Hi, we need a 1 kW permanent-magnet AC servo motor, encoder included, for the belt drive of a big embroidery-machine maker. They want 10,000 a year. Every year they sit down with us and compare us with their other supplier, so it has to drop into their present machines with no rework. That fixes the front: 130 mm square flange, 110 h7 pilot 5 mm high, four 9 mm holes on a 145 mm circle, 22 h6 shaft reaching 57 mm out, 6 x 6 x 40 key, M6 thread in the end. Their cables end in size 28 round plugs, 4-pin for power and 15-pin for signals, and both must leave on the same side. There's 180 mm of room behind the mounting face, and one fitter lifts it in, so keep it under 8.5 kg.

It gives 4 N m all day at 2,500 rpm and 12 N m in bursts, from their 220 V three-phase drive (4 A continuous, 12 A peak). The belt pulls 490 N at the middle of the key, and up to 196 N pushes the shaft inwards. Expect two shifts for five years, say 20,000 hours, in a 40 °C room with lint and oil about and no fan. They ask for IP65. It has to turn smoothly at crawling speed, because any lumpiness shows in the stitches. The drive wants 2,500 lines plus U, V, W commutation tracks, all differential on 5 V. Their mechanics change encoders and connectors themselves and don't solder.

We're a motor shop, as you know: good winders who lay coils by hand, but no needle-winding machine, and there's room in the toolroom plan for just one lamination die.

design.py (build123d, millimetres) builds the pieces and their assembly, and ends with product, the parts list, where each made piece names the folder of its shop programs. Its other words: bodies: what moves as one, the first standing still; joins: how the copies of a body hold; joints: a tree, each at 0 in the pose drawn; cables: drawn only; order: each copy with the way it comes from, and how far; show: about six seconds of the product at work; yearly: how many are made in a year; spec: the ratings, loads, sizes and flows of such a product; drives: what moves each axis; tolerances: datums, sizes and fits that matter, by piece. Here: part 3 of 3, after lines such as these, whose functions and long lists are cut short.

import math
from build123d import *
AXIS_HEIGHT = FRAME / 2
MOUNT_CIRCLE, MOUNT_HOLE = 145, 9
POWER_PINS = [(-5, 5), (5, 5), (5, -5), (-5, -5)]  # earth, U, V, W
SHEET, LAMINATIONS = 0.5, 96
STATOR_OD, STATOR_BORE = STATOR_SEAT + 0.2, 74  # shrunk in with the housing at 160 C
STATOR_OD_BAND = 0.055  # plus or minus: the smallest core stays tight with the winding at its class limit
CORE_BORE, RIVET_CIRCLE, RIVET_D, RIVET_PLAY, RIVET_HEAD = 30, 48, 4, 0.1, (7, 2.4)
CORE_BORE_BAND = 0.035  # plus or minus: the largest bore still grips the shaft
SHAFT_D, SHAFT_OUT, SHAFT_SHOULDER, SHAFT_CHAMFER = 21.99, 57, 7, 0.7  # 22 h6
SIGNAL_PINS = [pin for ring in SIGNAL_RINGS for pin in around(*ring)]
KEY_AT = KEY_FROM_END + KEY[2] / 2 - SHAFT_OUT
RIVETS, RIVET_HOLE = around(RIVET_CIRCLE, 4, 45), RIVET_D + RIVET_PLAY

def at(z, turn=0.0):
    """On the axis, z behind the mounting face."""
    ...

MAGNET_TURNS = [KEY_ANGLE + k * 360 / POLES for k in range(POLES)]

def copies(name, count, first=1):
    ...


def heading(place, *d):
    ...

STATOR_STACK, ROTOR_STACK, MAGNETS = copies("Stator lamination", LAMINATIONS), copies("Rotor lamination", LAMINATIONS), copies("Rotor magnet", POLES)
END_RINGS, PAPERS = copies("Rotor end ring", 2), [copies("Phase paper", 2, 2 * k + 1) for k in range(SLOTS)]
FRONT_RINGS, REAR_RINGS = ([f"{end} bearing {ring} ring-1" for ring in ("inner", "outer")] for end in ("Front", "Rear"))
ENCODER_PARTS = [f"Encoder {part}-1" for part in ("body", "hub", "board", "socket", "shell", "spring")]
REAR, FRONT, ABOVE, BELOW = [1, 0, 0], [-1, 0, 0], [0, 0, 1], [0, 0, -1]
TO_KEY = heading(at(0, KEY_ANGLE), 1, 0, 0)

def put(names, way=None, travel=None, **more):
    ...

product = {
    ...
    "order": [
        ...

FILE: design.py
        {"group": "front end", "steps": [
            put("Front shield-1"), put(FRONT_RINGS, REAR, 30), put("Bearing retainer-1", REAR, 10),
            put(copies("Spring washer", 4, 6), REAR, 10), put(copies("Retainer screw", 4), REAR, 20), put("Front O-ring-1", REAR, 15)]},
        {"group": "pack", "steps": [  # stacked on a mandrel, pressed to height and riveted
            put(END_RINGS[0]), *[put(sheet, REAR, 5) for sheet in ROTOR_STACK], put(END_RINGS[1], REAR, 5), put(copies("Rotor rivet", len(RIVETS)), REAR, 60)]},
        {"group": "rotor", "steps": [
            put("Shaft-1"), put("@pack", REAR, 105), *[put(magnet, heading(at(0, turn), 1, 0, 0), 10) for magnet, turn in zip(MAGNETS, MAGNET_TURNS)],
            put("Magnet band-1", in_place="wound"),  # then balanced, with a half key
            put(REAR_RINGS, REAR, 40), put("@front end", FRONT, 90), put("Shaft circlip-1", FRONT, 70)]},
        put("@rotor", FRONT, 125),
        put(copies("Shield spring washer", 4), FRONT, 15), put(copies("Front screw", 4), FRONT, 30),
        {"group": "rear end", "steps": [put("Rear shield-1"), put("Wave washer-1", FRONT, 25), put("Rear O-ring-1", FRONT, 15)]},
        put("@rear end", REAR, 40),
        put(copies("Shield spring washer", 4, 5), REAR, 15), put(copies("Rear screw", 4), REAR, 25),
        put("Shaft seal-1", FRONT, 65),
        {"group": "pedestal", "steps": [put("Pedestal-1"), put("Lead grommet-1", ABOVE, 30), put("Pedestal gasket-1", BELOW, 10)]},
        put("@pedestal", ABOVE, 15), put(copies("Small spring washer", 4), ABOVE, 25), put(copies("Pedestal screw", 4), ABOVE, 35),
        # both receptacles come wired from the bench; the stator's crimped contacts click into their plug above the grommet
        put("Earth washer-1", ABOVE, 30), put("Earth lug-1", ABOVE, 30), put("Spring washer-5", ABOVE, 30), put("Earth screw-1", ABOVE, 35),
        put(["Phase plug-1", "Phase socket-1"], ABOVE, 25),
        put("Receptacle gasket-1", ABOVE, 10), put(["Power receptacle-1", "Power insert-1", *copies("Power contact", len(POWER_PINS))], ABOVE, 15),
        put(ENCODER_PARTS, REAR, 25), put("Hub spring washer-1", REAR, 25), put("Encoder hub screw-1", REAR, 40),
        put(copies("Washer", 2), REAR, 45), put(copies("Small spring washer", 2, 5), REAR, 45), put(copies("Encoder wing screw", 2), REAR, 50),
        put("Cover gasket-1", REAR, 45), put("Encoder cover-1", REAR, 45), put(copies("Spring washer", 4), REAR, 50), put(copies("Cover screw", 4), REAR, 60),
        put("Receptacle gasket-2", ABOVE, 20), put("Encoder plug-1", ABOVE, 40), put(["Signal receptacle-1", "Signal insert-1", *copies("Signal contact", len(SIGNAL_PINS))], ABOVE, 25),
        put(copies("Washer", 6, 3) + copies("Shell washer", 2), ABOVE, 25), put(copies("Chain tag", 2), ABOVE, 25), put(copies("Receptacle screw", 8), ABOVE, 35),
        put(copies("Dust cap", 2), ABOVE, 20), put(["Power cap chain-1", "Signal cap chain-1"], in_place="opened"),
        put("Output key-1", TO_KEY, 15), put("Rating label-1", ABOVE, 10),
    ],
    "tolerances": {  # the two fits that carry the torque
        "Stator lamination": {"features": [{"at": [STATOR_OD / 2, 0, SHEET / 2], "size": [-STATOR_OD_BAND, STATOR_OD_BAND]}]},
        "Rotor lamination": {"features": [{"at": [CORE_BORE / 2, 0, SHEET / 2], "size": [-CORE_BORE_BAND, CORE_BORE_BAND]}]},
    },
    "show": [
        {"move": {"shaft": 720}, "seconds": 2, "steady": True},
        {"move": {"shaft": 450}, "seconds": 1},
        {"move": {"shaft": 540}, "seconds": 0.6},
        {"move": {"shaft": 630}, "seconds": 0.6},
        {"move": {"shaft": 0}, "seconds": 1.8},
    ],
    "spec": {
        "grams": 7700,
        "volts": 220, "watts": 1000, "ip": 65,
        "mates": [["Front shield-1", f"PCD {MOUNT_CIRCLE}"]],
        "loads": [{"joint": "shaft", "newton_metres": 12},
                  {"on": "Shaft-1", "newtons": 490, "way": [0, 0, -1], "at": [KEY_AT, 0, AXIS_HEIGHT]},
                  {"on": "Shaft-1", "newtons": 196, "way": REAR, "at": [-SHAFT_OUT, 0, AXIS_HEIGHT]}],
    },
}
